A maker of cleaning and service robots needs a powered drive wheel with its motor inside the hub. It buys the wheel complete from a contract manufacturer, 20,000 a year. The robots work in shops and hospitals while people are about, so the wheel must run quietly, start smoothly and roll by hand when the power is off. Floors are often wet. The tyre must never need air, and a worn one must be replaceable without disturbing the wiring.

The robot holds the wheel from one side only. Its bracket is 17 mm thick, with a 17 H9 D-shaped hole whose flat lies 7 mm from the centre, and an M16 x 1.5 nut tightened to 30 N m. The wiring leaves on that side. The robot's 24 V three-phase servo drive gives 10 A rms continuously and 17 A at peak, reads 5 V signals, and cuts back when the winding reaches 120 °C.

The manufacturer builds small motors. Each part may have one set of dedicated tools; final assembly is by hand, with presses.

| Target | Value |
|---|---|
| Wheel diameter | 165 mm (6.5 inch) |
| Wheel width, without its mounting | 70 mm at most |
| Overall length, with its mounting | 120 mm at most |
| Mass, with cables | 3.5 kg at most |
| Load on the wheel | 750 N |
| Continuous torque, room at 25 °C | 8 N m, from a crawl to 200 rpm |
| Peak torque | 13 N m |
| Top speed | 300 rpm |
| Supply power at 8 N m and 200 rpm | 230 W at most |
| Measured floor travel | steps of 0.2 mm or finer |
| Protection | IP65 |

The designer's answer:

**What the floor asks of the wheel**

At 82.5 mm radius, 8 N m gives 97 N of pull and 13 N m gives 158 N. 200 rpm is 1.7 m/s. The 750 N acts at mid-tread, and a one-sided bracket must carry it as a cantilever.

**Design decisions**

1. **No gears.** A 5:1 planetary stage would cut the motor's peak torque to 2.6 N m. But a 60-tooth ring gear at 200 rpm meshes 200 times a second, which people hear, and it adds drag when the robot is pushed. Direct drive loses on copper and wins on noise and rolling.

2. **Magnets outside, winding inside.** Torque grows with the square of the gap radius. Here the gap lies at 52.75 mm. With the winding outside, its 24 mm of slot and yoke would push the gap in to about 34.5 mm within the same 117 mm bore, leaving 43% of the torque. The shaft and winding therefore stand still, so the cables need no slip rings.

3. **27 teeth and 30 magnets.** Their lowest common multiple is 270, so the magnets' detent comes in 270 small steps a turn; 36 teeth would give 180 coarser ones. The three slot mouths widened for the latches add 90 of their own. The core is 105 mm across and 30 mm long, with a 0.5 mm air gap. The 2.5 mm magnets are 11.05 mm wide, so they close the circle and space each other in a steel ring with a 3 mm wall.

4. **14 turns a tooth.** Nine coils in series give 126 turns a phase. With an estimated 0.2 mWb of useful flux, torque is 1.5 × 15 × 126 × 0.0002 × √2 = 0.8 N m/A. So 8 N m takes 10 A, all the drive gives continuously. The line voltage is 0.8 × √(2/3) = 0.65 V per rad/s, so 24 V runs out near 350 rpm before losses. More turns would save current, but at 17 a tooth that limit falls to about 290 rpm.

5. **Heat sets the continuous rating.** At an estimated 0.17 ohm a phase, copper loses 3 × 10² × 0.17 = 51 W, and the iron about 5 W. At an estimated 1.6 K/W the winding settles at 25 + 56 × 1.6 = 115 °C. A thermistor between two coils reports to the drive.

6. **One bearing in each cover.** Two 6904 bearings stand 36.5 mm apart, either side of the load. The tip bearing carries 750 × 20 / 36.5 = 411 N. Side by side at the chassis end, 9 mm apart, one would carry 750 × 20 / 9 = 1,670 N. The load turns relative to the outer rings, so these are pressed and bonded; the inner rings slide. The inner bearing locates the wheel between collar and circlip. A wave washer preloads the other.

7. **A hollow 42CrMo4 shaft.** Two 4.8 mm cables need a 10.2 mm bore. At the bracket face the moment is 750 × 33 mm = 24.8 N m. The relief there, 16.56 mm across, has a section modulus of 378 mm³ with the flat sideways: 65 MPa. The nut pulls with 30 / (0.2 × 0.016) = 9.4 kN, which puts 122 MPa on the 77 mm² shoulder and adds about 75 MPa of tension in the relief's 126 mm²; the thread's 76 mm² root sees 124 MPa. The flat takes the motor's torque.

8. **A cast carrier between shaft and core.** Three spokes leave room for wiring. It is shrunk on and keyed; at peak torque the key presses 13 / 0.01225 = 1,060 N on 2.5 × 10 mm, or 42 MPa.

9. **An airless tyre on an aluminium ring.** Plain solid rubber would be stiffer, so 54 holes of 5.2 mm run from sidewall to sidewall. The ring's six screw lobes key the tyre, and both covers overlap its ends. Drive torque goes from magnets through ring to tyre, never through the cover screws.

10. **An encoder as well as Hall latches.** Latches alone give 90 steps a turn, or 5.8 mm of floor. A magnetic angle chip with 1024 lines gives 4096 counts: 518 / 4096 = 0.13 mm. Its board sits on the shaft's tip, its magnet in the outer cover, 1.9 mm from the chip. A dowel allows that cover one position, so the recorded offset holds after the cover has been off. Three latches in the core's slots give commutation from power-on.

11. **Four ways in for water.** A lip seal runs on the shaft, an O-ring lies on each cover's spigot, and a rubber bung under 10.5 mm of resin closes the shaft's mouth. All cover screws enter blind holes.

**Making the pieces at 20,000 a year**

- Covers, hub ring and carrier: die-cast A380, machined only at fits, holes and faces. Walls carry draft, and the covers are painted.
- Core: 60 sheets of M400-50A, 0.5 mm thick, from a progressive die, bonded in a stack.
- Shaft: turned, milled and drilled, ground at the fits, nickel plated. Reliefs at the shoulders let the grinding wheel run out.
- Back iron: turned from steel tube, zinc plated.
- Tyre: natural rubber, moulded with a segmented tread.
- End insulators and encoder disc: moulded PA6-GF30.
- Slot liners and wedges: polyester film cut on steel rules.
- Coils: enamelled wire laid by a flyer, then varnished.
- Magnet bush: turned brass, which leaves the encoder's field alone.
- Boards: 1 mm FR4, parts placed and soldered.
- Bought: magnets, bearings, seals, circlips, key, dowel, screws, latches, angle chip, connectors, splices.

**Wiring inside a standing shaft**

One cable carries three phase cores of 1 mm²; the other is shielded, with nine signal cores. They leave the bore through two sleeved windows, on opposite sides. Phase cores are tied to a spoke and crimped to the winding. Signal cores plug into the Hall board. The encoder's pigtail lies in a shaft groove under the tip bearing and plugs in there too.

**Putting it together**

1. Stack the core on the carrier, fit liners and insulators, wind, wedge, splice and varnish.
2. Shrink this on to the keyed shaft and fit its circlip.
3. Fit window sleeves, Hall board and cables; crimp the phase cores into their splices; press in the bung and pour the resin, mouth up.
4. Screw the encoder's disc and board to the tip and plug in the pigtail.
5. Shrink the back iron into the hub ring, glue in the magnets, fit the dowel and bond the tyre.
6. Lower this rotor over the stator in a guided press, because the magnets pull hard.
7. Fit the inner cover, circlip and lip seal; then shim, wave washer and outer cover.
8. Record the encoder's offset.

For a new tyre, remove the twelve cover screws, jack off the outer cover with two M5 screws, against short grub screws put in the ring's M4 holes beneath them, and draw the ring off outward. The stator's largest radius is 52.5 mm, inside the magnets' 53 mm, so the wiring stays put.

**Against the brief**

- Diameter: met, 165 mm.
- Width: met, 62 mm over the covers.
- Length: met, 105 mm.
- Mass: about 3.0 kg by estimate; to be weighed.
- 750 N: met under steady load for the shaft, at 140 MPa against about 750 MPa yield if quenched and tempered, which must be specified, and the bearings, at 411 N against a static rating near 3.7 kN; fatigue at the relief's notch must be worked out; covers, tyre deflection, side forces and kerb shocks to be tested.
- 8 N m continuous: 115 °C estimated at 200 rpm, to be tested. Missed at a crawl, where less air moves and about 7.5 N m is expected. Before release the core and magnets must grow longer, with a new winding that still reaches 300 rpm, so that copper loses at most 45 W at 8 N m instead of 51 W; by estimate that only just suffices, so 8 N m must then be tested at a crawl. The model doesn't have this change yet: it still shows the 30 mm core with its present magnets and winding.
- 13 N m peak: 13 / 0.8 = 16.3 A, little under the drive's 17 A; saturation of the teeth must be reckoned in; to be tested.
- 300 rpm: about 5 N m should remain there; to be tested.
- Supply power: 168 + 51 + 5 = 224 W leaves 6 W for drive, cable and seal friction, whose losses must be added up before release; to be tested.
- Floor travel: met, 0.13 mm.
- IP65: to be tested. O-ring squeeze is 25% as drawn, less once the back iron spreads the ring.
- Quiet running, smooth starting and rolling by hand: no gears stand in the way; detent and noise to be tested.
- Tyre change: met as to the wiring if the bracket leaves the six inner screws within reach, which the buyer must confirm; but the tyre is bonded, so the ring with its magnets goes back for a new one. The swap needs a guide against the magnets' pull, and the encoder's offset must be recorded again.
- Mounting: the shoulder stands 2 mm clear of the cover, but the flat's fit isn't shown: drawn at 7 mm like the bracket's, it needs a toleranced clearance.
- 5 V signals: latches and angle chip run on 5 V; the buyer must say whether the drive has the pull-ups that the latches need.

Two more weak spots stay open. Phases sharing a slot have no separator, only enamel and varnish at 24 V; unless an insulation test clears this, film must go between those coils. The resin's bore leaves 1.25 mm of shaft wall at the flat; calculate its strength under the nut, or narrow the bore.

design.py (build123d, millimetres) builds the pieces and their assembly, and ends with product, the parts list, where each made piece names the folder of its shop programs. Its other words: bodies: what moves as one, the first standing still; joins: how the copies of a body hold; joints: a tree, each at 0 in the pose drawn; flexible: thin and springy; cables: drawn only; order: each copy with the way it comes from, and how far; show: about six seconds of the product at work; stands: false if it is held, hung or bolted down; mounted: what a wall, door or bench holds; part_of: the larger machine; in_place: wound, tied or threaded where it sits; carries: the load of its use; yearly: how many are made in a year; spec: the ratings, loads, sizes and flows of such a product; drives: what moves each axis. Part 1 of 2:

FILE: design.py
"""Robot drive wheel: a gearless 24 V hub servo motor in a 6.5 inch airless tyre.

Pieces are drawn about the axle, z along it toward the closed cover, z = 0 in the middle of the tread.
A cover has z = 0 on its seating face; small bought parts stand on their own base.
"""
import math

from build123d import *


DRAFT = 1.5  # of cast and moulded walls
LEAD_IN = 0.5
EDGE = 0.3
MOULD_FILLET = 0.5
PRESS, SHRINK = 0.05, 0.1  # on the diameter: carrier, back iron
JOURNAL_PLAY, SEAT_GRIP = 0.01, 0.03  # the bearings' outer rings turn under the load and are tight (P7); the inner rings slide (g6)
GLUE = 0.04  # on the diameter
MOULD_PLAY = 0.15

# Tyre
TYRE_R, TYRE_HALF = 82.5, 24
BLOCKS, BLOCK_ANGLE, TREAD_CLOCK = 54, 4.6, -0.8
BLOCK_HALF, GROOVE_W, TREAD_DEPTH = 7, 2, 1.3
BAND_HALF, BAND_STEP = 14.5, 0.5  # raised floor of the cross grooves
CROWN_DROP, BLOCK_END = 1.2, 21.2
KNURL_PITCH, KNURL_DEPTH, MIDDLE_KNURLS, SIDE_KNURLS = 1.2, 0.2, 10, 4
SHOULDER, SHOULDER_R = (79.6, 22.2), 5  # corner of the carcass, and its rounding
CUSHION_D, CUSHION_R = 5.2, 75.5  # holes from sidewall to sidewall

# Covers
COVER_R, FLANGE_T, COVER_H, COVER_GAP = 68, 5, 12.5, 0.2
DOME_TOP_R, DOME_FOOT_R, DOME_BLEND, FOOT_BLEND = 43.5, 50, 3, 4
SCREWS, SCREW_R, SCREW_CLOCK = 6, 62.5, 5
SCREW_D, SCREW_L, SCREW_HEAD_H, SCREW_HOLE, COUNTERBORE = 4, 10, 2.8, 4.5, 8  # DIN 7984
JACK_D, JACK_ANGLES = 5, (0, 180)  # two holes of the outer cover are tapped M5, to draw it off
DOWEL_D, DOWEL_L, DOWEL_OUT, DOWEL_GRIP, DOWEL_PLAY = 2.5, 8, 2.5, 0.02, 0.1  # clocks the encoder's magnet to the rotor's
DOWEL_R, DOWEL_ANGLE, DOWEL_RING_DEPTH, DOWEL_COVER_DEPTH = 61, 30, 6.5, 3
DOME_WALL, FLANGE_WALL, CONE_WALL, FILLET = 3, 2.5, 3.6, 1.5  # cone wall taken across the axis
SPIGOT_L, SPIGOT_WALL, SPIGOT_PLAY = 3.3, 3.5, 0.03
CORD, GLAND_Z, GLAND_W, GLAND_DEPTH = 1, -0.8, 1.3, 0.75  # O-ring groove
RIB_T, RIB_H, RIB_END_H, RIB_FILLET, BOSS_WALL = 2.5, 2.5, 1.2, 0.8, 3

# Rotor
RING_HALF, RING_R, LOBE_R, RING_DRAFT = 18.5, 63.5, 4.4, 1
OUTER_BORE, INNER_BORE, RING_LEAD_IN = 117, 115, 0.8
TAP_DEPTH, DRILL_DEPTH = 9.5, 12
IRON_BORE, IRON_LIP = 111, 1  # the magnets stand on the lip
MAGNETS, MAGNET_W, MAGNET_T = 30, 11.05, 2.5  # so wide that they close the ring and space each other

# Stator
SHEET_T, SHEETS = 0.5, 60
STACK = SHEET_T * SHEETS
STACK_HALF = STACK / 2
TEETH, TOOTH_W, CORE_R, CORE_BORE = 27, 4.4, 52.5, 57
SLOT_FLOOR_R, TIP_R, MOUTH_W, HALL_MOUTH_W, SLOT_CORNER = 30.6, 51, 2.8, 4.2, 0.3
TAB_W, TAB_H = 3, 1  # clocks the core on the carrier
LINER_T, CUFF = 0.2, 0.8  # liners and wedges stand out of the core by the cuff, into the end insulators
WEDGE_W, WEDGE_T, WEDGE_CORNER = 6.8, 0.5, 1
WIRE_D, WIRE_PITCH, LAYER_TURNS, LAST_TURN_R = 0.8, 0.86, (22, 14, 7), 49.8  # neighbouring coils leave a lane of 0.95 at least
TAIL_Z, LEAD_OUT = -18, (39, 3.5)  # a coil's start, and where its finish points, along and across the tooth
CROWN_H, CROWN_R = 1.7, 0.7  # of the end insulator over a tooth
GUARD_RING, GUARD_RING_H, GUARD_T, GUARD_W, GUARD_H = (29.4, 31.2), 2, 1.2, 7, 3.5
FENCE_W, FENCE_H = 2.5, 5  # a post at each tooth's root, with the links behind it
PITCH = 360 / TEETH
SLOT_CENTRE = (SLOT_FLOOR_R - TOOTH_W / 2) / (1 - math.sin(math.radians(PITCH / 2)))
SLOT_ROUND = SLOT_CENTRE - SLOT_FLOOR_R
MAGNET_L = STACK - IRON_LIP

# Bearings and seal: bore, outside, width
BEARING, SEAL = (20, 37, 9), (20, 32, 5)  # 6904, ISO 6194
INNER_BEARING_Z, OUTER_BEARING_Z = -24.5, 12  # their faces toward the chassis
SEAL_STOP_D, BEARING_RELIEF_D = 29, 33
SEAL_PRESS = 0.2  # ISO 6194 allowance on its rubber rim
WASHER, WASHER_ROOM = (20.4, 25, 0.4), 1  # 1.6 high when free, so it presses with 70 N
WASHER_SQUEEZE = 0.2
SHIM = (20, 28, 0.5)  # DIN 988, behind the wave washer

# Shaft: M16 x 1.5 to ISO 261, keyway to DIN 6885, circlip grooves to DIN 471
SHAFT_END, SHAFT_TIP = -74, OUTER_BEARING_Z + BEARING[2]
THREAD_D, THREAD_PITCH, THREAD_L, THREAD_END = 16, 1.5, 24, -48
JOURNAL_D = BEARING[0] - JOURNAL_PLAY
LAND_D, TRACK_D = 16.96, 19.96  # in the bracket's 17 H9, and under the seal; both before plating
SHOULDER_Z, SEAL_RAMP = -33, (0.3, 1)  # the nut draws the bracket against the shoulder; the ramp leads the seal's lips on
FLAT_X = 7  # takes the torque in the bracket's D-hole
COLLAR_D, COLLAR_Z = 25, INNER_BEARING_Z + BEARING[2]
SEAT_D, HUB_Z, HUB_END, SEAT_END = 22, -9.5, 7.5, OUTER_BEARING_Z - WASHER_ROOM - SHIM[2]
INNER_CLIP, HUB_CLIP = (19, 1.2), (21, 1.2)  # groove diameter, thickness
CLIP_PLAY, RELIEF_W, RELIEF_DEPTH = 0.1, 1.1, 0.2
BORE_D, BORE_END, GLAND_BORE, GLAND_END = 10.2, -10, 11.5, -58  # the cables' bung sits on the step between the two bores
WINDOW_W, WINDOW_L, WINDOW_CORNER = 7.6, 4.8, 2.1
WINDOW_Z = (COLLAR_Z + HUB_Z) / 2
LEAD_GROOVE_W, LEAD_GROOVE_X, LEAD_GROOVE_Z = 4.2, -6.7, 9
KEY_W, KEY_L, KEY_SINK, KEYWAY_TOP = 6, 16, 3.5, 13.8
KEY_Z = (HUB_Z + HUB_END) / 2
PILOT_D, PILOT_L = 6, 2

# Carrier: its flange is on the Hall board's side, so that the stack's tolerance goes to the other
HUB_R, RIM_R, CARRIER_FLANGE_R, CARRIER_FRONT, CARRIER_BACK = 17.5, 25.2, 29.3, 18.5, -17
SPOKES, SPOKE_W, SPOKE_T = 3, 12, 5
POST_R, POST_D, POST_ANGLES = 25.7, 4.4, (120, 240)

# Hall board and encoder
BOARD_T, BOARD_SCREW_D, BOARD_SCREW_L, BOARD_SCREW_HOLE = 1, 2, 6, 2.2
BOARD_PITCH, BOARD_TAP, BOARD_DRILL = 0.4, 6, 7.5  # tapped holes for both boards
HALL_BOARD_Z, HALL_BOARD_R, HALL_LUG_D = 20.8, (27.5, 46), 5.4
HALL_ANGLES, HALL_R, HALL_Z, HALL_BODY = (140, 180, 220), 51.7, 12, (1.5, 4.1, 3)
HALL_LEG, HALL_LEG_PITCH, HALL_KNEE_Z, HALL_LEG_R = (0.4, 0.45), 1.27, 19.3, 44.5  # the legs are formed inward, between two coils
NTC_ANGLE, NTC_R, NTC_Z, NTC_D, NTC_LEG_PITCH = 180 + PITCH, 41.4, 17, 2, 1.4
HALL_LEG_HOLE, NTC_LEG_HOLE, LEG_END = 0.75, 0.6, HALL_BOARD_Z + BOARD_T + 0.6
SOCKET_L, SOCKET_H, SOCKET_SIDE, PLUG_IN, PLUG_OUT, PLUG_PITCH = 6.1, 2, 2.6, 4, 2, 1.5
PLUG_GRIP = 0.06
SOCKET_R, HALL_SOCKET_ANGLE, ENCODER_SOCKET_ANGLE = 31.5, 160, 200  # their mouths, both on the Hall board
SIGNAL_LINES = ("A", "B", "Z", "HALL_W", "TEMP", "HALL_V", "GND", "+5V", "HALL_U")  # from pin 1 on
ENCODER_LINES = ("Z", "GND", "B", "+5V", "A")
HALL_WAYS, ENCODER_WAYS = len(SIGNAL_LINES), len(ENCODER_LINES)
DISC_D, DISC_T, PEG_D, PEG_HOLE, PEG_R, PEG_ANGLE = 19.4, 1.5, 1.2, 1.3, 7.3, 135  # disc and board pass through the bearing
ENCODER_BOARD_D, ENCODER_BOARD_Z, ENCODER_SCREW_R = 19, SHAFT_TIP + DISC_T, 6.6
CHIP_BODY, CHIP_LEGS, CHIP_LEG_PITCH = (4.4, 5, 1.1), (6.4, 0.25, 0.5), 0.65  # TSSOP-14; each pair of legs is drawn right through the body
PIGTAIL_X, PIGTAIL_PITCH, PIGTAIL_HOLE = (-7.3, -8.4), 0.8, 0.5  # two rows of holes
POCKET_D, POCKET_FLOOR = 33, 8.5  # room for the encoder in the outer cover
BUSH_D, BUSH_FLOOR, SENSE_MAGNET = 14, 10.5, (6, 2.5)

# Cables
CABLE_D, CABLE_Y, JACKET_END = 4.8, 2.65, -33
CORE_D, RIBBON_T, RIBBON_PITCH = 1.6, 0.7, 0.72
BUNG_D, BUNG_L, TIE_X, TIE_W, TIE_T = 12.3, 5, 18, 2.5, 0.9
WINDOW_SLEEVE_T, WINDOW_SLEEVE_L = 0.3, 8.5
SPLICE, SPLICE_R, SPLICE_ANGLES = (3.4, 7, 2.6), 26.2, (76, 116, 156, -22)  # U, V, W, star


def lean(depth, draft=DRAFT):
    return depth * math.tan(math.radians(draft))


def polar(r, angle):
    return r * math.cos(math.radians(angle)), r * math.sin(math.radians(angle))


def outline(*corners):
    """A sketch through corners (x, y), or (x, y, radius) where it is rounded."""
    with BuildSketch() as sketch:
        with BuildLine():
            Polyline(*[corner[:2] for corner in corners], close=True)
        make_face()
        for x, y, radius in (corner for corner in corners if len(corner) == 3):
            fillet(sketch.vertices().sort_by_distance((x, y, 0))[0], radius)
    return sketch.sketch


def section(*corners):
    """Half a section through the axle, corners as (r, z)."""
    return Plane.XZ * outline(*corners)


def across_x(*corners):
    """A section square to the x axis, corners as (z, y)."""
    return Plane.YZ * outline(*[(y, z, *radius) for z, y, *radius in corners])


def mirrored(corners):
    return [(x, -y, *radius) for x, y, *radius in reversed(corners)]


def band(inside, outside, z0, z1):
    return section((inside / 2, z0), (outside / 2, z0), (outside / 2, z1), (inside / 2, z1))


def tapped_hole(d, pitch, tapped, drilled):
    """A blind tapped hole from z = 0 downward, with its drill's point."""
    core = (d - pitch) / 2
    with BuildPart() as hole:
        revolve(section((0, 0), (d / 2 + EDGE, 0), (d / 2, -EDGE), (d / 2, -tapped), (core, -tapped), (core, -drilled), (0, -drilled - lean(core, 20))), Axis.Z)
    return hole.part


def dowel_hole(d, depth):
    """A blind hole from z = 0 downward, with its drill's point."""
    with BuildPart() as hole:
        revolve(section((0, 0), (d / 2 + EDGE, 0), (d / 2, -EDGE), (d / 2, -depth), (0, -depth - lean(d / 2, 20))), Axis.Z)
    return hole.part


# ---------------------------------------------------------------- wheel

def ring_outside():
    """The tyre's seat: a drum with a lobe at each screw, which also keys the tyre."""
    with BuildPart() as seat:
        with BuildSketch(Plane.XY.offset(RING_HALF)) as plan:
            Circle(RING_R)
            with PolarLocations(SCREW_R, SCREWS):
                Circle(LOBE_R)
            fillet(plan.vertices().filter_by(lambda v: math.hypot(v.X, v.Y) < RING_R + 1), FILLET)
        extrude(amount=-2 * RING_HALF, taper=RING_DRAFT)
    return seat.part


def knurl(start, count, crest):
    """Corners of count fine grooves from z = start on; crest gives the block's radius at a z."""
    places = [start + k * KNURL_PITCH / 2 for k in range(2 * count + 1)]
    return [(crest(z) - k % 2 * KNURL_DEPTH, z) for k, z in enumerate(places)]


def make_tyre():
    floor, groove = TYRE_R - TREAD_DEPTH, BLOCK_HALF + GROOVE_W
    band_edge, root = floor - CROWN_DROP / 2, CUSHION_R + CUSHION_D / 2 + 0.2
    recess = COVER_R + COVER_GAP
    carcass = [(RING_R - 2, RING_HALF), (recess, RING_HALF), (recess, RING_HALF + FLANGE_T), (COVER_R + 4, TYRE_HALF, 8), (SHOULDER[0], SHOULDER[1], SHOULDER_R),
               (band_edge - BAND_STEP, BAND_HALF), (band_edge, BAND_HALF), (floor, BLOCK_HALF, 40)]
    flank = [(TYRE_R, BLOCK_HALF - 0.1, EDGE), (root, BLOCK_HALF + 0.1)]
    middle_block = [*mirrored(flank), *knurl(-MIDDLE_KNURLS * KNURL_PITCH / 2, MIDDLE_KNURLS, lambda z: TYRE_R), *flank]
    (r0, z0), (r1, z1) = (TYRE_R - 0.1, groove + 0.1), (TYRE_R - CROWN_DROP, BLOCK_END - 2)
    side_knurl = knurl(BAND_HALF - SIDE_KNURLS * KNURL_PITCH, SIDE_KNURLS, lambda z: r0 + (r1 - r0) * (z - z0) / (z1 - z0))
    side_block = [(root, groove - 0.2), (r0, z0, EDGE), *side_knurl, (r1, z1, SHOULDER_R), (root, BLOCK_END)]
    with BuildPart() as row:
        for block in (middle_block, side_block, mirrored(side_block)):
            revolve(Rot(0, 0, -BLOCK_ANGLE / 2) * section(*block), Axis.Z, BLOCK_ANGLE)
    with BuildPart() as tyre:
        revolve(section(*carcass, *mirrored(carcass)), Axis.Z)
        add(ring_outside(), rotation=(0, 0, SCREW_CLOCK - TREAD_CLOCK), mode=Mode.SUBTRACT)
        with PolarLocations(CUSHION_R, BLOCKS):
            Cylinder(CUSHION_D / 2, 2 * TYRE_HALF + 2, mode=Mode.SUBTRACT)
        with PolarLocations(0, BLOCKS):
            add(row.part)
    return tyre.part


def make_hub_ring():
    outer, inner = OUTER_BORE / 2, INNER_BORE / 2
    with BuildPart() as ring:
        add(ring_outside())
        revolve(section((0, RING_HALF), (outer + EDGE, RING_HALF), (outer, RING_HALF - RING_LEAD_IN), (outer, -STACK_HALF), (inner, -STACK_HALF),
                        (inner, RING_LEAD_IN - RING_HALF), (inner + EDGE, -RING_HALF), (0, -RING_HALF)), Axis.Z, mode=Mode.SUBTRACT)
        for face in (Plane.XY, Plane.XY.rotated((180, 0, 0))):
            with Locations(face.offset(RING_HALF)), PolarLocations(SCREW_R, SCREWS):
                add(tapped_hole(SCREW_D, 0.7, TAP_DEPTH, DRILL_DEPTH), mode=Mode.SUBTRACT)
        with Locations((*polar(DOWEL_R, DOWEL_ANGLE), RING_HALF)):
            add(dowel_hole(DOWEL_D - DOWEL_GRIP, DOWEL_RING_DEPTH), mode=Mode.SUBTRACT)
    return ring.part


def make_back_iron():
    inside, outside = IRON_BORE / 2, (OUTER_BORE + SHRINK) / 2
    with BuildPart() as iron:
        revolve(section((inside - IRON_LIP, -STACK_HALF), (outside, -STACK_HALF), (outside, STACK_HALF), (inside, STACK_HALF),
                        (inside, IRON_LIP - STACK_HALF), (inside - IRON_LIP, IRON_LIP - STACK_HALF)), Axis.Z)
        rims = iron.edges().filter_by(GeomType.CIRCLE).group_by(Axis.Z)
        chamfer(rims[0] + rims[-1], EDGE)
    return iron.part


def make_magnet():
    with BuildPart() as magnet:
        with BuildSketch():
            Circle((IRON_BORE - GLUE) / 2)
            Circle(IRON_BORE / 2 - MAGNET_T, mode=Mode.SUBTRACT)
            Rectangle(IRON_BORE, MAGNET_W, align=(Align.MIN, Align.CENTER), mode=Mode.INTERSECT)
        extrude(amount=MAGNET_L)
        chamfer(magnet.edges().filter_by(GeomType.CIRCLE).group_by(SortBy.RADIUS)[-1], EDGE)
    return magnet.part


def cover(bore, boss_r, boss_end, centre):
    """Flange, spigot, dome, ribs and bearing boss. centre: the corners from the boss's end through its bore up to the dome."""
    spigot, ceiling, ledge = (bore - SPIGOT_PLAY) / 2, COVER_H - DOME_WALL, FLANGE_T - FLANGE_WALL
    gland, skirt = bore / 2 - GLAND_DEPTH, bore / 2 - SPIGOT_WALL

    def cone(z):
        return DOME_TOP_R - CONE_WALL + (COVER_H - z) * (DOME_FOOT_R - DOME_TOP_R) / (COVER_H - FLANGE_T)

    with BuildPart() as rib:
        flank = [(ceiling + 0.5, RIB_T + 1), (ceiling, RIB_T + 1), (ceiling, RIB_T / 2 + lean(RIB_H, 3 * DRAFT), RIB_FILLET), (ceiling - RIB_H, RIB_T / 2)]
        extrude(across_x(*flank, *mirrored(flank)), cone(ceiling) + 2, dir=(1, 0, 0))
        extrude(section((boss_r - 1, COVER_H), (boss_r - 1, ceiling - RIB_H), (cone(ceiling) + 2, ceiling - RIB_END_H), (cone(ceiling) + 2, COVER_H)), 2 * RIB_T, both=True, mode=Mode.INTERSECT)
    with BuildPart() as part:
        revolve(section((DOME_TOP_R, COVER_H, DOME_BLEND), (DOME_FOOT_R, FLANGE_T, FOOT_BLEND),
                        (COVER_R - EDGE, FLANGE_T), (COVER_R, FLANGE_T - EDGE), (COVER_R, EDGE), (COVER_R - EDGE, 0),
                        (spigot, 0), (spigot, GLAND_Z), (gland, GLAND_Z), (gland, GLAND_Z - GLAND_W), (spigot, GLAND_Z - GLAND_W),
                        (spigot, EDGE - SPIGOT_L), (spigot - EDGE, -SPIGOT_L), (skirt, -SPIGOT_L),
                        (skirt - lean(SPIGOT_L + ledge, 2 * DRAFT), ledge, FILLET), (cone(ledge), ledge, FOOT_BLEND), (cone(ceiling), ceiling, FILLET),
                        (boss_r + lean(ceiling - boss_end), ceiling, FILLET), (boss_r, boss_end), *centre), Axis.Z)
        with PolarLocations(0, SCREWS):
            add(rib.part)
        with Locations((0, 0, FLANGE_T)), PolarLocations(SCREW_R, SCREWS):
            CounterBoreHole(SCREW_HOLE / 2, COUNTERBORE / 2, SCREW_HEAD_H, FLANGE_T)
    return part.part


BEARING_SEAT_D = BEARING[1] - SEAT_GRIP
OUTER_BOSS_END = OUTER_BEARING_Z - RING_HALF
OUTER_SHOULDER = OUTER_BOSS_END + BEARING[2]
INNER_BOSS_END = -COLLAR_Z - RING_HALF
INNER_SHOULDER = INNER_BOSS_END + BEARING[2]
SEAL_Z = COVER_H - SEAL[2]


def make_outer_cover():
    seat, pocket = BEARING_SEAT_D / 2, POCKET_D / 2
    with BuildPart() as outer:
        add(cover(OUTER_BORE, seat + BOSS_WALL, OUTER_BOSS_END, [
            (seat + LEAD_IN, OUTER_BOSS_END), (seat, OUTER_BOSS_END + LEAD_IN), (seat, OUTER_SHOULDER), (pocket, OUTER_SHOULDER),
            (pocket - lean(POCKET_FLOOR - OUTER_SHOULDER, 2 * DRAFT), POCKET_FLOOR, FILLET),
            (BUSH_D / 2 + EDGE, POCKET_FLOOR), (BUSH_D / 2, POCKET_FLOOR + EDGE), (BUSH_D / 2, BUSH_FLOOR), (0, BUSH_FLOOR), (0, COVER_H)]))
        with Locations([(*polar(SCREW_R, angle), FLANGE_T) for angle in JACK_ANGLES]):
            Hole(JACK_D / 2, FLANGE_T)
        with Locations(polar(DOWEL_R, DOWEL_ANGLE)):
            add(dowel_hole(DOWEL_D + DOWEL_PLAY, DOWEL_COVER_DEPTH), rotation=(180, 0, 0), mode=Mode.SUBTRACT)
    return outer.part


def make_inner_cover():
    seat, relief, seal = BEARING_SEAT_D / 2, BEARING_RELIEF_D / 2, SEAL[1] / 2
    return cover(INNER_BORE, seat + BOSS_WALL, INNER_BOSS_END, [
        (seat + LEAD_IN, INNER_BOSS_END), (seat, INNER_BOSS_END + LEAD_IN), (seat, INNER_SHOULDER), (relief, INNER_SHOULDER),
        (relief, INNER_SHOULDER + EDGE), (SEAL_STOP_D / 2, INNER_SHOULDER + EDGE), (SEAL_STOP_D / 2, SEAL_Z),
        (seal, SEAL_Z), (seal, COVER_H - LEAD_IN), (seal + LEAD_IN, COVER_H)])


def make_magnet_bush():
    with BuildPart() as bush:
        revolve(band(SENSE_MAGNET[0] + GLUE, BUSH_D - GLUE, 0, SENSE_MAGNET[1]), Axis.Z)
        chamfer(bush.edges().filter_by(GeomType.CIRCLE).sort_by(SortBy.RADIUS)[-2:], EDGE)
    return bush.part


# ---------------------------------------------------------------- stator

def make_shaft():
    thread, land, track, journal = THREAD_D / 2, LAND_D / 2, TRACK_D / 2, JOURNAL_D / 2
    collar, seat, bore, gland, centre = COLLAR_D / 2, (SEAT_D + PRESS) / 2, BORE_D / 2, GLAND_BORE / 2, PILOT_D / 2 + EDGE
    with BuildPart() as shaft:
        revolve(section((0, BORE_END + lean(bore, 20)), (bore, BORE_END), (bore, GLAND_END), (gland, GLAND_END), (gland, SHAFT_END + LEAD_IN), (gland + LEAD_IN, SHAFT_END),
                        (thread - 1, SHAFT_END), (thread, SHAFT_END + 1), (thread, THREAD_END), (land, THREAD_END + 1), (land, SHOULDER_Z),
                        (track - SEAL_RAMP[0], SHOULDER_Z), (track, SHOULDER_Z + SEAL_RAMP[1]), (track, INNER_BEARING_Z), (journal, INNER_BEARING_Z), (journal, COLLAR_Z),
                        (collar, COLLAR_Z), (collar, HUB_Z), (seat, HUB_Z), (seat, SEAT_END - EDGE), (seat - EDGE, SEAT_END),
                        (journal, SEAT_END), (journal, SHAFT_TIP - LEAD_IN), (journal - LEAD_IN, SHAFT_TIP),
                        (centre, SHAFT_TIP), (PILOT_D / 2, SHAFT_TIP - EDGE), (PILOT_D / 2, SHAFT_TIP - PILOT_L),
                        (centre - PILOT_L, SHAFT_TIP - PILOT_L), (0, SHAFT_TIP - centre)), Axis.Z)
        for d, z0, z1 in shaft_grooves():
            revolve(band(d, COLLAR_D + 1, z0, z1), Axis.Z, mode=Mode.SUBTRACT)
        with Locations((0, 0, SHAFT_TIP)), PolarLocations(ENCODER_SCREW_R, 2, 90):
            add(tapped_hole(BOARD_SCREW_D, BOARD_PITCH, BOARD_TAP, BOARD_DRILL), mode=Mode.SUBTRACT)
        with Locations((FLAT_X, 0, SHAFT_END)):
            Box(COLLAR_D, COLLAR_D, SHOULDER_Z - SHAFT_END, align=(Align.MIN, Align.CENTER, Align.MIN), mode=Mode.SUBTRACT)
        with BuildSketch(Plane.YZ):  # window for the cores, right through
            with Locations((0, WINDOW_Z)):
                RectangleRounded(WINDOW_W, WINDOW_L, WINDOW_CORNER)
        extrude(amount=COLLAR_D, both=True, mode=Mode.SUBTRACT)
        with BuildSketch(Plane.YZ.offset(LEAD_GROOVE_X)):  # the encoder's pigtail passes under the tip bearing
            SlotCenterPoint((0, (LEAD_GROOVE_Z + SHAFT_TIP) / 2), (0, SHAFT_TIP), LEAD_GROOVE_W)
        extrude(amount=-COLLAR_D, mode=Mode.SUBTRACT)
        with BuildSketch(Plane.YZ.offset(SEAT_D / 2 - KEY_SINK)):
            with Locations((0, KEY_Z)):
                SlotOverall(KEY_L, KEY_W, rotation=90)
        extrude(amount=KEY_W, mode=Mode.SUBTRACT)
    return shaft.part


def shaft_grooves():
    """Diameter, from and to: both circlip grooves, and a relief at each shoulder."""
    return [(LAND_D - 2 * RELIEF_DEPTH, SHOULDER_Z - RELIEF_W, SHOULDER_Z),
            (INNER_CLIP[0], INNER_BEARING_Z - INNER_CLIP[1] - CLIP_PLAY, INNER_BEARING_Z),
            (BEARING[0] - 2 * RELIEF_DEPTH, COLLAR_Z - RELIEF_W, COLLAR_Z),
            (SEAT_D - 2 * RELIEF_DEPTH, HUB_Z, HUB_Z + RELIEF_W),
            (HUB_CLIP[0], HUB_END, HUB_END + HUB_CLIP[1] + CLIP_PLAY),
            (BEARING[0] - 2 * RELIEF_DEPTH, SEAT_END, SEAT_END + RELIEF_W)]


def tab_groove():
    """The cast groove in the carrier's rim that takes the laminations' tab."""
    with BuildPart() as groove:
        with BuildSketch(Plane.XY.offset(STACK_HALF)):
            with Locations((CORE_BORE / 2 - TAB_H - 0.1, 0)):
                Rectangle(3 * TAB_H, TAB_W + 0.1, align=(Align.MIN, Align.CENTER))
        extrude(amount=CARRIER_BACK - STACK_HALF - 1, taper=-RING_DRAFT)
    return groove.part


def make_carrier():
    seat, bore = (CORE_BORE - GLUE) / 2, SEAT_D / 2
    with BuildPart() as carrier:
        revolve(section((RIM_R, HUB_Z), (RIM_R + lean(HUB_Z - CARRIER_BACK, 2 * DRAFT), CARRIER_BACK), (seat - EDGE, CARRIER_BACK), (seat, CARRIER_BACK + EDGE),
                        (seat, STACK_HALF), (CARRIER_FLANGE_R, STACK_HALF), (CARRIER_FLANGE_R, CARRIER_FRONT),
                        (RIM_R + lean(CARRIER_FRONT - HUB_Z), CARRIER_FRONT)), Axis.Z)
        revolve(section((bore + LEAD_IN, HUB_Z), (HUB_R, HUB_Z), (HUB_R - lean(HUB_END - HUB_Z), HUB_END), (bore, HUB_END), (bore, HUB_Z + LEAD_IN)), Axis.Z)
        with BuildSketch(Plane.XY.offset(HUB_Z)):
            Circle(RIM_R + 1)
            Circle(HUB_R - 1, mode=Mode.SUBTRACT)
        extrude(amount=SPOKE_T)
        with BuildSketch(Plane.XY.offset(HUB_Z)) as windows:
            Circle(RIM_R)
            Circle(HUB_R, mode=Mode.SUBTRACT)
            with PolarLocations(RIM_R, SPOKES):
                Rectangle(2 * RIM_R, SPOKE_W, mode=Mode.SUBTRACT)
            fillet(windows.vertices(), 2)
        extrude(amount=SPOKE_T, taper=-DRAFT, mode=Mode.SUBTRACT)
        with Locations([(*polar(POST_R, angle), HUB_Z + SPOKE_T) for angle in POST_ANGLES]):
            height = HALL_BOARD_Z - HUB_Z - SPOKE_T
            Cone(POST_D / 2 + lean(height, RING_DRAFT), POST_D / 2, height, align=(Align.CENTER, Align.CENTER, Align.MIN))
            with Locations((0, 0, height)):
                add(tapped_hole(BOARD_SCREW_D, BOARD_PITCH, BOARD_TAP, BOARD_DRILL), mode=Mode.SUBTRACT)
        add(tab_groove(), mode=Mode.SUBTRACT)
        with Locations((0, 0, KEY_Z)):
            Box(KEYWAY_TOP, KEY_W, HUB_END - HUB_Z, align=(Align.MIN, Align.CENTER, Align.CENTER), mode=Mode.SUBTRACT)
    return carrier.part


def beside_tooth(along, across):
    """A point given along and across a tooth, seen from the slot that lies on the x axis."""
    x, y = polar(1, PITCH / 2)
    return along * x + across * y, along * y - across * x


SLOT_ROOF, SLOT_HALF_W = beside_tooth(TIP_R, TOOTH_W / 2)


def slot_outline(mouth):
    """A slot on the x axis: round floor, parallel teeth, a flat roof for the wedge, and a mouth that runs out past the core."""
    apex = TOOTH_W / 2 / math.sin(math.radians(PITCH / 2))
    side = [(SLOT_ROOF, SLOT_HALF_W, SLOT_CORNER), (SLOT_ROOF, mouth / 2), (CORE_R + 0.6, mouth / 2)]
    return outline((apex, 0, SLOT_ROUND), *side, *mirrored(side))


def slots():
    """Angle and mouth width of every slot."""
    angles = [PITCH * (k + 0.5) for k in range(TEETH)]
    return [(angle, HALL_MOUTH_W if round(angle) in HALL_ANGLES else MOUTH_W) for angle in angles]


def core_bore_outline():
    with BuildSketch() as bore:
        Circle(CORE_BORE / 2)
        with Locations((CORE_BORE / 2, 0)):
            RectangleRounded(2 * TAB_H, TAB_W, SLOT_CORNER, mode=Mode.SUBTRACT)
    return bore.sketch


def make_lamination():
    with BuildPart() as lamination:
        with BuildSketch():
            Circle(CORE_R)
            add(core_bore_outline(), mode=Mode.SUBTRACT)
            add([Rot(0, 0, angle) * slot_outline(mouth) for angle, mouth in slots()], mode=Mode.SUBTRACT)
        extrude(amount=SHEET_T)
    return lamination.part


LINER_END = TIP_R - SLOT_CORNER


def make_slot_liner():
    foot = SLOT_CENTRE * math.cos(math.radians(PITCH / 2))
    with BuildPart() as liner:
        with BuildSketch():
            with BuildLine():
                ends = []
                for depth in (0, LINER_T):
                    (x0, y0), (x1, y1) = (beside_tooth(along, TOOTH_W / 2 + depth) for along in (foot, LINER_END))
                    Line((x1, y1), (x0, y0))
                    ThreePointArc((x0, y0), (SLOT_FLOOR_R + depth, 0), (x0, -y0))
                    Line((x0, -y0), (x1, -y1))
                    ends.append((x1, y1))
                Line(*ends)
                Line(*mirrored(ends))
            make_face()
        extrude(amount=STACK_HALF + CUFF, both=True)
    return liner.part


def make_slot_wedge():
    """Closes a slot's mouth, and covers the undersides of both tooth tips."""
    with BuildPart() as wedge:
        with BuildSketch(Plane.YZ.offset(SLOT_ROOF)):
            RectangleRounded(WEDGE_W, STACK + 2 * CUFF, WEDGE_CORNER)
        extrude(amount=-WEDGE_T)
    return wedge.part


def make_end_insulator():
    """Rounds each tooth's end for the wire, between a post at its root and a guard at its tip. The liners' cuffs stand in its slots and locate it."""
    inside, outside = GUARD_RING
    crown = [(0, TOOTH_W / 2), (CROWN_H, TOOTH_W / 2, CROWN_R)]
    with BuildPart() as tooth:
        extrude(Pos(SLOT_FLOOR_R, 0) * across_x(*crown, *mirrored(crown)), TIP_R + GUARD_T / 2 - SLOT_FLOOR_R, dir=(1, 0, 0))
        with BuildSketch():
            with Locations((TIP_R + GUARD_T / 2, 0)):
                Rectangle(GUARD_T, GUARD_W)
        extrude(amount=GUARD_H, taper=DRAFT)
        with BuildSketch():
            with Locations((outside - GUARD_T / 2 + 0.1, 0)):
                Rectangle(GUARD_T, FENCE_W)
        extrude(amount=FENCE_H, taper=RING_DRAFT)
    with BuildPart() as insulator:
        with BuildSketch():
            Circle(outside)
            Circle(inside, mode=Mode.SUBTRACT)
            with PolarLocations(0, TEETH, PITCH / 2):
                add(slot_outline(MOUTH_W), mode=Mode.SUBTRACT)
        extrude(amount=GUARD_RING_H)
        with PolarLocations(0, TEETH):
            add(tooth.part)
    return insulator.part


LAYER_STEP = WIRE_PITCH * math.cos(math.radians(30))  # in the slots, each layer lies in the grooves of the one below


def coil_legs():
    """Along, across and layer of each of the wire's 84 straights through the slots: out to the tip, back, and out again."""
    legs = []
    for layer, turns in enumerate(LAYER_TURNS):
        places = sorted((LAST_TURN_R - (k + layer % 2 / 2) * WIRE_PITCH for k in range(turns)), reverse=bool(layer % 2))
        legs += [(along, side * (TOOTH_W / 2 + LINER_T + WIRE_PITCH / 2 + layer * LAYER_STEP), layer) for along in places for side in (-1, 1)]
    climb = 2 * LAYER_TURNS[0]  # one turn is shared by the first two layers
    return legs[:climb - 1] + legs[climb + 1:]


def coil_straights():
    """Both ends of each straight of the wire, from start to finish: a leg in a slot, then a head over the end insulator."""
    def bend_r(layer):
        return CROWN_H - CUFF + WIRE_PITCH / 2 + layer * LAYER_STEP

    legs = coil_legs()
    straights, at = [], Vector(*legs[0][:2], TAIL_Z)
    for k, (leg, following) in enumerate(zip(legs, [*legs[1:], (*LEAD_OUT, legs[-1][2])])):
        up = Vector(0, 0, (-1) ** k)
        a, b = (Vector(*place[:2]) + up * (STACK_HALF + CROWN_H + (following[2] + 0.5) * WIRE_PITCH) for place in (leg, following))
        slantwise = abs(b.X - a.X) > 2 * WIRE_PITCH  # to the last layer's start, and out; otherwise the wire moves on along the tooth in its bends
        shift = Vector(0 if slantwise else (b.X - a.X) / 2, 0)
        way, first, second = (b - a - shift * 2).normalized(), bend_r(0 if slantwise else leg[2]), bend_r(following[2])
        straights += [(at, a - up * first), (a + shift + way * first, b - shift - way * second)]
        at = b - up * second
    return straights


def two_arcs(start, heading, end, onward):
    """From one point and direction smoothly to another."""
    gap, spread = end - start, 2 - 2 * heading.dot(onward)
    ahead = gap.dot(heading + onward)
    middle = (start + end + (heading - onward) * (math.sqrt(ahead ** 2 + spread * gap.length ** 2) - ahead) / spread) / 2
    return [Edge.make_tangent_arc(start, heading, middle), Edge.make_tangent_arc(end, -onward, middle)]


def square_bend(start, heading, end, onward):
    """A quarter circle, or a quarter turn of a helix in arcs if the wire moves sideways in it."""
    radius = (end - start).dot(heading)
    sideways = end - start - (heading + onward) * radius
    if sideways.length < 0.001:
        return [Edge.make_tangent_arc(start, heading, end)]
    places = [(start, heading)]
    for angle in (14, 76):
        cos, sin = polar(1, angle)
        places.append((start + (heading * sin + onward * (1 - cos)) * radius + sideways * (angle / 90), ((heading * cos + onward * sin) * (radius * math.pi / 2) + sideways).normalized()))
    return [arc for a, b in zip(places, [*places[1:], (end, onward)]) for arc in two_arcs(*a, *b)]


def make_coil():
    """14 turns of three strands in hand. Each strand lies in its true place, but they are drawn as one wire"""
    straights = [Edge.make_line(*ends) for ends in coil_straights()]
    bends = [arc for a, b in zip(straights, straights[1:]) for arc in square_bend(a @ 1, a % 1, b @ 0, b % 0)]
    with BuildPart() as coil:
        with BuildLine() as wire:
            add(straights + bends)
        with BuildSketch(Plane(straights[0] @ 0)):
            Circle(WIRE_D / 2)
        sweep(path=wire.wire())
    return coil.part


def make_reverse_coil():
    """The middle coil of each three is wound the other way round."""
    with BuildPart() as coil:
        add(make_coil())
        mirror(about=Plane.XZ, mode=Mode.REPLACE)
    return coil.part


def hall_leg_places():
    return [(HALL_LEG_R, k * HALL_LEG_PITCH) for k in (-1, 0, 1)]


def ntc_leg_places():
    return [(NTC_R, k * NTC_LEG_PITCH / 2) for k in (-1, 1)]


def pigtail_places():
    return [(PIGTAIL_X[k % 2], (k - ENCODER_WAYS // 2) * PIGTAIL_PITCH) for k in range(ENCODER_WAYS)]


def make_hall_board():
    with BuildPart() as board:
        with BuildSketch() as plan:
            Circle(HALL_BOARD_R[1])
            Circle(HALL_BOARD_R[0], mode=Mode.SUBTRACT)
            add(outline((0, 0), *[polar(3 * HALL_BOARD_R[1], angle) for angle in (POST_ANGLES[0] - 12, 180, POST_ANGLES[1] + 12)]), mode=Mode.INTERSECT)
            with Locations([polar(POST_R, angle) for angle in POST_ANGLES]):
                Circle(HALL_LUG_D / 2)
            fillet(plan.vertices().filter_by(lambda v: abs(v.Y) > 1 and min(abs(math.hypot(v.X, v.Y) - r) for r in HALL_BOARD_R) < 0.01), 0.8)
            with Locations([polar(POST_R, angle) for angle in POST_ANGLES]):
                Circle(BOARD_SCREW_HOLE / 2, mode=Mode.SUBTRACT)
            with Locations([Rot(0, 0, angle) for angle in HALL_ANGLES]), Locations(hall_leg_places()):
                Circle(HALL_LEG_HOLE / 2, mode=Mode.SUBTRACT)
            with Locations(Rot(0, 0, NTC_ANGLE)), Locations(ntc_leg_places()):
                Circle(NTC_LEG_HOLE / 2, mode=Mode.SUBTRACT)
        extrude(amount=BOARD_T)
    return board.part


def make_encoder_disc():
    """Insulates the board from the shaft's tip, and centres it there by a spigot and two pegs."""
    rim, pilot, end = DISC_D / 2, (PILOT_D - MOULD_PLAY) / 2, EDGE - PILOT_L
    with BuildPart() as disc:
        revolve(section((0, 0), (pilot - DISC_T, 0, MOULD_FILLET), (pilot - DISC_T + lean(PILOT_L), end), (pilot - EDGE, end), (pilot, end + EDGE), (pilot, 0, EDGE),
                        (rim, 0), (rim - lean(DISC_T), DISC_T), (0, DISC_T)), Axis.Z)
        with Locations((0, 0, DISC_T)), PolarLocations(PEG_R, 2, PEG_ANGLE):
            Cylinder(PEG_D / 2, BOARD_T + EDGE, align=(Align.CENTER, Align.CENTER, Align.MIN))
        chamfer(disc.edges().group_by(Axis.Z)[-1], EDGE)
        with BuildSketch():  # holes for the screws, and a notch for the pigtail
            with PolarLocations(ENCODER_SCREW_R, 2, 90):
                Circle(BOARD_SCREW_HOLE / 2)
            with Locations((LEAD_GROOVE_X, 0)):
                RectangleRounded(DISC_D / 2, LEAD_GROOVE_W, MOULD_FILLET, align=(Align.MAX, Align.CENTER))
        extrude(amount=DISC_T, taper=-DRAFT, mode=Mode.SUBTRACT)
    return disc.part


def make_encoder_board():
    with BuildPart() as board:
        with BuildSketch():
            Circle(ENCODER_BOARD_D / 2)
            with PolarLocations(ENCODER_SCREW_R, 2, 90):
                Circle(BOARD_SCREW_HOLE / 2, mode=Mode.SUBTRACT)
            with PolarLocations(PEG_R, 2, PEG_ANGLE):
                Circle(PEG_HOLE / 2, mode=Mode.SUBTRACT)
            with Locations(pigtail_places()):
                Circle(PIGTAIL_HOLE / 2, mode=Mode.SUBTRACT)
        extrude(amount=BOARD_T)
    return board.part


# ---------------------------------------------------------------- bought parts

def make_screw(d, length, head, key):
    """head: its corners (r, z) from the shank outward and up; key: across flats and depth of its socket."""
    with BuildPart() as screw:
        revolve(section((0, -length), (0.4 * d, -length), (d / 2, 0.1 * d - length), *head, (0, head[-1][1])), Axis.Z)
        with BuildSketch(Plane.XY.offset(head[-1][1])):
            RegularPolygon(key[0] / 2, 6, major_radius=False)
        extrude(amount=-key[1], mode=Mode.SUBTRACT)
    return screw.part


def make_pan_screw(d, length, head_d, head_h):
    with BuildPart() as screw:
        revolve(section((0, -length), (0.3 * d, -length), (d / 2, 0.2 * d - length), (d / 2, 0), (head_d / 2, 0), (head_d / 2, head_h, head_h / 2), (0, head_h)), Axis.Z)
        with Locations((0, 0, head_h)), PolarLocations(0, 2, angular_range=180):
            Box(head_d / 2, d / 4, head_h, mode=Mode.SUBTRACT)
    return screw.part


def make_dowel():
    with BuildPart() as dowel:
        Cylinder(DOWEL_D / 2, DOWEL_L, align=(Align.CENTER, Align.CENTER, Align.MIN))
        chamfer(dowel.edges().filter_by(GeomType.CIRCLE), DOWEL_D / 10)
    return dowel.part


def make_bearing_ring(outer):
    # Balls, cage and seals are one with the outer ring
    bore, outside, width = BEARING
    split = bore + 0.32 * (outside - bore)
    with BuildPart() as ring:
        revolve(band(split + 0.5, outside, 0, width) if outer else band(bore, split, 0, width), Axis.Z)
        chamfer(ring.edges().filter_by(GeomType.CIRCLE).group_by(SortBy.RADIUS)[-1 if outer else 0], EDGE)
    return ring.part


def make_circlip(size, back, lug):
    groove, thickness = size
    with BuildPart() as clip:
        with BuildSketch():
            with Locations((0, -back / 4)):
                Circle(groove / 2 + 0.75 * back)
            with Locations([polar((groove + lug) / 2, angle) for angle in (78, 102)]):
                Circle(lug / 2)
                Circle(lug / 4.4, mode=Mode.SUBTRACT)
            Circle(groove / 2, mode=Mode.SUBTRACT)
            Rectangle(1, groove, align=(Align.CENTER, Align.MIN), mode=Mode.SUBTRACT)
        extrude(amount=thickness)
    return clip.part


def make_key():
    with BuildPart() as key:
        with BuildSketch(Plane.YZ):
            SlotOverall(KEY_L, KEY_W, rotation=90)
        extrude(amount=KEY_W)
    return key.part


def make_shim():
    with BuildPart() as shim:
        revolve(band(SHIM[0] + GLUE, SHIM[1], 0, SHIM[2]), Axis.Z)
    return shim.part


def make_wave_washer():
    inside, outside, thickness = WASHER
    rise = WASHER_ROOM + WASHER_SQUEEZE - thickness
    with BuildPart() as wave:
        heights = [rise * (1 - math.cos(k * math.pi / 6)) / 2 for k in range(13)]
        loft([Rot(0, 0, 10 * k) * band(inside, outside, z, z + thickness) for k, z in enumerate(heights)])
    with BuildPart() as washer:
        with PolarLocations(0, 3):
            add(wave.part)
    return washer.part


def make_lip_seal():
    lip, rim, width = SEAL[0] / 2 - 0.2, (SEAL[1] + SEAL_PRESS) / 2, SEAL[2]
    with BuildPart() as seal:
        revolve(section((rim, 0), (rim, width, EDGE), (lip + 0.15, width), (lip + 0.15, width - EDGE), (lip + 0.9, 4), (lip + 0.9, 3), (lip, 1.8), (lip + 0.7, 0.8), (lip + 2, 0.8),
                        (lip + 2, width - 1.4, 0.5), (rim - 1.5, width - 1.4, 0.5), (rim - 1.5, 0)), Axis.Z)
    return seal.part


def make_o_ring(bore):
    with BuildPart() as ring:
        Torus((bore + CORD) / 2, CORD / 2)
    return ring.part


def make_sense_magnet():
    with BuildPart() as magnet:
        Cylinder(SENSE_MAGNET[0] / 2, SENSE_MAGNET[1], align=(Align.CENTER, Align.CENTER, Align.MIN))
    return magnet.part


def make_hall_latch():
    with BuildPart() as latch:
        with Locations((HALL_R, 0, HALL_Z)):
            Box(*HALL_BODY, align=(Align.CENTER, Align.CENTER, Align.MIN))
        with BuildLine(Plane.XZ) as formed:
            FilletPolyline((HALL_R, HALL_Z + 1), (HALL_R, HALL_KNEE_Z), (HALL_LEG_R, HALL_KNEE_Z), (HALL_LEG_R, LEG_END), radius=0.8)
        for _, aside in hall_leg_places():
            with BuildSketch(Plane((HALL_R, aside, HALL_Z + 1))):
                Rectangle(*HALL_LEG)
            sweep(path=Pos(0, aside) * formed.wire())
    return latch.part


def make_thermistor():
    with BuildPart() as bead:
        with Locations((NTC_R, 0, NTC_Z)):
            Sphere(NTC_D / 2)
        with BuildSketch(Plane.XY.offset(NTC_Z)):
            with Locations(ntc_leg_places()):
                Circle(0.2)
        extrude(amount=LEG_END - NTC_Z)
    return bead.part


def make_encoder_chip():
    with BuildPart() as chip:
        Box(*CHIP_BODY, align=(Align.CENTER, Align.CENTER, Align.MIN))
        with Locations([(0, k * CHIP_LEG_PITCH) for k in range(-3, 4)]):
            Box(*CHIP_LEGS, align=(Align.CENTER, Align.CENTER, Align.MIN))
    return chip.part


def plug_half_width(ways):
    return (ways - 1) * PLUG_PITCH / 2 + SOCKET_SIDE


def plug_outline(ways, grip=0.0):
    """Seen into the mouth; the rib on each side lies low, so that the plug goes in one way up only."""
    rib, body = plug_half_width(ways) - 0.8 + grip / 2, plug_half_width(ways) - 1.5
    side = [(EDGE, rib), (SOCKET_H / 2, rib), (SOCKET_H / 2, body), (SOCKET_H - EDGE, body)]
    return across_x(*side, *mirrored(side))


def make_socket(ways):
    with BuildPart() as socket:
        Box(SOCKET_L, 2 * plug_half_width(ways), SOCKET_H, align=(Align.MIN, Align.CENTER, Align.MIN))
        extrude(plug_outline(ways), PLUG_IN, dir=(1, 0, 0), mode=Mode.SUBTRACT)
    return socket.part


def make_plug(ways):
    with BuildPart() as plug:
        extrude(plug_outline(ways, PLUG_GRIP), PLUG_IN, dir=(1, 0, 0))
        with Locations((0, 0, SOCKET_H / 2)):
            Box(PLUG_OUT, 2 * plug_half_width(ways) - 1, SOCKET_H - 2 * EDGE, align=(Align.MAX, Align.CENTER, Align.CENTER))
    return plug.part


def make_splice():
    with BuildPart() as splice:
        Box(*SPLICE, align=(Align.CENTER, Align.CENTER, Align.MAX))
        fillet(splice.edges().filter_by(Axis.Y), 0.8)
    return splice.part


def make_cable_tie():
    side, front, back = SPOKE_W / 2, HUB_Z + SPOKE_T, HUB_Z - CORE_D - 0.4
    loop = [(front, side), (HUB_Z, side), (back, 2 * CORE_D)]
    strap = [(front + TIE_T, side + TIE_T, TIE_T), (HUB_Z - 0.4, side + TIE_T, TIE_T), (back - TIE_T, 2 * CORE_D + 0.4, TIE_T)]
    with BuildPart() as tie:
        for corners, mode in ((strap, Mode.ADD), (loop, Mode.SUBTRACT)):
            extrude(across_x(*corners, *mirrored(corners)), TIE_W / 2, both=True, mode=mode)
        with Locations((0, 0, front)):
            Box(4, 4, 3.4, align=(Align.CENTER, Align.CENTER, Align.MIN))
    return tie.part


def make_window_sleeve():
    """Flattened in a window of the shaft, it keeps the cores off both its edges."""
    with BuildPart() as sleeve:
        with BuildSketch(Plane.YZ):
            for inset, mode in ((GLUE / 2, Mode.ADD), (WINDOW_SLEEVE_T, Mode.SUBTRACT)):
                RectangleRounded(WINDOW_W - 2 * inset, WINDOW_L - 2 * inset, WINDOW_CORNER - inset, mode=mode)
        extrude(amount=-WINDOW_SLEEVE_L)
    return sleeve.part


def round_cables(d):
    with BuildSketch() as plan:
        Circle(d / 2)
        with Locations((0, CABLE_Y), (0, -CABLE_Y)):
            Circle(CABLE_D / 2, mode=Mode.SUBTRACT)
    return plan.sketch


def make_cable_bung():
    """Squeezed in the shaft's mouth, it grips and seals both jackets and dams the resin."""
    with BuildPart() as bung:
        extrude(round_cables(BUNG_D), BUNG_L)
        chamfer(bung.faces().sort_by(Axis.Z)[-1].outer_wire().edges(), LEAD_IN)
    return bung.part


def make_potting():
    with BuildPart() as potting:
        extrude(round_cables(GLAND_BORE - GLUE), GLAND_END - BUNG_L - SHAFT_END - LEAD_IN)
    return potting.part


# ---------------------------------------------------------------- wiring

def on_stator(point, heading):
    """A cable's point and direction, from the axle's frame into the product's."""
    (x, y, z), (u, v, w) = point, heading
    return ["stator", [z, x, TYRE_R + y], [w, u, v]]


def round_axle(r, angle, z, out=0.0, onward=0.0, along=0.0):
    (ux, uy), (x, y) = polar(1, angle), polar(r, angle)
    return on_stator((x, y, z), (out * ux - onward * uy, out * uy + onward * ux, along))


def cable(d, finish, *through):
    return {"d": d, "finish": finish, "through": list(through)}


def backward(points):
    return [[body, at, [-v for v in heading]] for body, at, heading in reversed(points)]


LINK_D, SLEEVE_D = 1.4, 2.1  # three strands, bare and in a glass-fibre sleeve
FIRST_TOOTH = round(HALL_ANGLES[0] / PITCH + 0.5) - 3  # puts each latch in a slot between two phases
LANE_R = GUARD_RING[1] - GUARD_T - SLEEVE_D / 2  # behind the insulator's posts
SPLICE_Z = CARRIER_BACK - SPLICE[2] / 2
LOW, HIGH, OVER = (CARRIER_BACK - (level + 0.5) * SLEEVE_D for level in range(3))
STAR_LANES = ([], [(25, HIGH), (5, HIGH)], [(68, HIGH - 0.8), (38, LOW), (10, LOW)])  # each phase's way on the carrier's rim to the star point: angle and z


def reversed_on(tooth):
    return (tooth - FIRST_TOOTH) % 3 == 1


def coil_end(tooth, end, **heading):
    """The start (0) or finish (-1) of the coil on that tooth."""
    along, across, z = coil_straights()[end][end]
    return round_axle(math.hypot(along, across), tooth * PITCH + math.degrees(math.atan2(across, along)) * (-1 if reversed_on(tooth) else 1), z, **heading)


def past(tooth, *places):
    """Points so many teeth past that one: teeth, radius, z, and the heading outward and onward."""
    return [round_axle(r, (tooth + teeth) * PITCH, z, out=out, onward=onward) for teeth, r, z, out, onward in places]


def splice_end(angle, side, out=0.0):
    """The end of a splice on that side, heading away from it."""
    (x, y), (u, v) = polar(SPLICE_R + out, angle), polar(side, angle + 90)
    return on_stator((x + u * SPLICE[1] / 2, y + v * SPLICE[1] / 2, SPLICE_Z), (u, v, 0))

def winding_links():
    """Each phase is one run of wire: from its splice over three groups of three teeth to the star point.
    From group to group it lies sleeved behind the posts, first over the phase before it and then under the next."""
    bare, sleeved = [], []
    for phase in range(3):
        groups = [FIRST_TOOTH + 3 * phase + 9 * k for k in range(3)]
        last, crosses = groups[-1] + 2, phase == 2  # the third phase starts over the first one's link
        way_in = past(groups[0], (-0.8, LANE_R - 0.3, OVER, -1, -0.8) if crosses else (-0.85, LANE_R, LOW - 0.3, -0.7, -1))
        sleeved.append([coil_end(groups[0], 0, out=-1, onward=-0.4, along=-4 if crosses else -0.3), *way_in, *backward([splice_end(SPLICE_ANGLES[phase], 1)])])
        for first in groups:
            bare.append([coil_end(first, -1, out=-1), *past(first, (0.9, 35, -19, -0.8, 1)), coil_end(first + 1, 0, out=-0.8, onward=1, along=0.3)])
            bare.append([coil_end(first + 1, -1, out=-1, along=-0.8), *past(first + 1, (0.05, 36, -20.2, -0.8, 1)), coil_end(first + 2, 0, out=-0.8, onward=1, along=0.6)])
        for first in groups[:-1]:
            lane = past(first + 2, (0.45, 33, HIGH - 0.5, -1, 0.1), (1.1, LANE_R - 0.6, HIGH - 0.5, -0.2, 1), (2.8, LANE_R, HIGH, 0, 1), (4.2, LANE_R, LOW, 0, 1), (6, LANE_R - 0.1, LOW, 0, 1))
            sleeved.append([coil_end(first + 2, -1, out=-1, along=-0.6), *lane, coil_end(first + 9, 0, out=1.1, onward=1)])
        over = past(last, (0.35, 35, OVER + 0.6, -1, -0.2), (-0.3, LANE_R - 0.5, OVER, -0.6, -1))
        lane = [round_axle(SPLICE_R, angle, z, onward=-1) for angle, z in STAR_LANES[phase]]
        sleeved.append([coil_end(last, -1, out=-1, along=-0.6), *over, *lane, *backward([splice_end(SPLICE_ANGLES[3], 1, (1 - phase) * LINK_D / 2)])])
    return [cable(LINK_D, "copper", *points) for points in bare] + [cable(SLEEVE_D, "white plastic", *points) for points in sleeved]


CORE_PITCH = CORE_D + 0.1
CORE_LANE_R, CORE_LANE_Z = RIM_R - CORE_D / 2, COLLAR_Z - 0.1
CORE_TURNS = [(3.5, -14.2, 0.7), (9, -13.4, 1.3), (14.5, -12, 2.6)]  # half way round from spoke to rim: angle, z, and how far it heads onward


def phase_core(phase, colour):
    """From the jacket's end out of the window, along a spoke under the tie, and round inside the rim to its splice."""
    y, on_spoke, splice = (phase - 1) * CORE_PITCH, HUB_Z - CORE_PITCH / 2, SPLICE_ANGLES[phase]
    angle, z, onward = CORE_TURNS[phase]
    lane = [round_axle(CORE_LANE_R, place, CORE_LANE_Z + (phase - k) * CORE_PITCH, onward=1) for k, place in enumerate(passed - 42 for passed in SPLICE_ANGLES[:phase + 1])]
    return cable(CORE_D, colour, on_stator((1.3 * (phase == 1), CABLE_Y + y / 2, JACKET_END), (0, 0, 1)), on_stator((1.2 + 0.5 * (phase == 1), y, WINDOW_Z - 5.5), (0, 0, 1)),
                 on_stator((7, y, WINDOW_Z), (1, 0, 0)), on_stator((COLLAR_D / 2 - 1, y, WINDOW_Z + 0.5), (1, 0, 0.25)), on_stator((TIE_X, y, on_spoke), (1, 0, 0)),
                 round_axle(CORE_LANE_R - 0.5, angle, z, out=0.3, onward=onward, along=-1), *lane,
                 round_axle(CORE_LANE_R + 0.2, splice - 22, SPLICE_Z + 0.7, onward=1, along=-0.25), *backward([splice_end(splice, -1, -0.6)]))


def ribbon(colours, starts, *places):
    """Cores from their starts, then side by side. places: angle, radius, z, the heading outward and along, and the cores' pitch."""
    cores = []
    for k, (colour, start) in enumerate(zip(colours, starts)):
        points = [start]
        for angle, r, z, out, along, pitch in places:
            (x, y), (u, v) = polar(r, angle), polar((k - (len(colours) - 1) / 2) * pitch, angle - 90)
            points.append(on_stator((x + u, y + v, z), (*polar(out, angle), along)))
        cores.append(cable(RIBBON_T, f"{colour} plastic", *points))
    return cores


def up_to_plug(angle):
    """Along the carrier's rim, clear of the tip bearing's boss, and over the Hall board's edge."""
    return [(angle, RIM_R - 0.6, PLUG_Z - 3.4, 0, 1, PLUG_PITCH), (angle, SOCKET_R - PLUG_OUT, PLUG_Z, 1, 0, PLUG_PITCH)]


PHASE_COLOURS = ("yellow", "green", "blue")
LINE_COLOURS = {"+5V": "red", "GND": "black", "HALL_U": "yellow", "HALL_V": "green", "HALL_W": "blue", "TEMP": "white", "A": "brown", "B": "orange", "Z": "grey"}
SIGNAL_COLOURS, ENCODER_COLOURS = ([LINE_COLOURS[line] for line in lines] for lines in (SIGNAL_LINES, ENCODER_LINES))
PLUG_Z = HALL_BOARD_Z + BOARD_T + SOCKET_H / 2
PIGTAIL_Z = (HUB_END + HUB_CLIP[1] + SEAT_END) / 2  # it leaves its groove between circlip and shim
in_jacket = [(0.9 * (-1) ** k, 0.38 * (k - HALL_WAYS // 2) - CABLE_Y, JACKET_END) for k in range(HALL_WAYS)]
signal_ribbon = ribbon(SIGNAL_COLOURS, [on_stator(at, (0, 0, 1)) for at in in_jacket],
                       (180, 3.2, WINDOW_Z - 4, 0, 1, RIBBON_PITCH), (180, 7.5, WINDOW_Z, 1, 0, RIBBON_PITCH), (180, COLLAR_D / 2, WINDOW_Z, 1, 0, RIBBON_PITCH),
                       (177, RIM_R - 5.5, WINDOW_Z, 1, 0, RIBBON_PITCH), (175, RIM_R - 0.6, WINDOW_Z + 5, 0, 1, RIBBON_PITCH), *up_to_plug(HALL_SOCKET_ANGLE))
encoder_pigtail = ribbon(ENCODER_COLOURS, [on_stator((*at, ENCODER_BOARD_Z), (0, 0, -1)) for at in pigtail_places()],
                         (180, -PIGTAIL_X[0], PIGTAIL_Z + 2.5, 0, -1, PIGTAIL_PITCH), (180, 2.5 - PIGTAIL_X[0], PIGTAIL_Z, 1, 0, PIGTAIL_PITCH),
                         (ENCODER_SOCKET_ANGLE - 4, RIM_R - 3.6, PIGTAIL_Z, 1, 0, PIGTAIL_PITCH), (ENCODER_SOCKET_ANGLE - 2, RIM_R - 0.6, PIGTAIL_Z + 3, 0, 1, 1),
                         *up_to_plug(ENCODER_SOCKET_ANGLE))

FLOOR = CABLE_D / 2
POWER_END, SIGNAL_END = (-28, -182, FLOOR), (-19, -192, FLOOR)
STRIPPED, TINNED, END_HEADING = 24, 8, 75


def outside_cable(side, end, *sag):
    """Up the shaft's bore, and outside down to the floor and round to its stripped end."""
    return cable(CABLE_D, "black plastic", on_stator((0, side * CABLE_Y, JACKET_END), (0, 0, -1)), on_stator((0, side * CABLE_Y, SHAFT_END), (0, 0, -1)),
                 *[["stator", list(at), list(heading)] for at, heading in sag], ["stator", list(end), [*polar(1, END_HEADING), 0]])


def stripped_cores(end, d, colours):
    cores = []
    for k, colour in enumerate(colours):
        (x, y), fan = polar(FLOOR - d / 2 - 0.3, 360 * k / len(colours)), END_HEADING - 9 * math.cos(2 * math.pi * k / len(colours))
        start = (end[0] + x, end[1], end[2] + y)
        tip = (start[0] + polar(STRIPPED, fan)[0], start[1] + polar(STRIPPED, fan)[1], start[2] + 1.5 * (y + 1.5))
        heading = [*polar(1, fan), 0.1]
        cores.append(cable(d, f"{colour} plastic", ["stator", list(start), [*polar(1, END_HEADING), 0]], ["stator", list(tip), heading]))
        cores.append(cable(0.7 * d, "tin", ["stator", list(tip), heading], ["stator", [at + TINNED * way for at, way in zip(tip, heading)], heading]))
    return cores
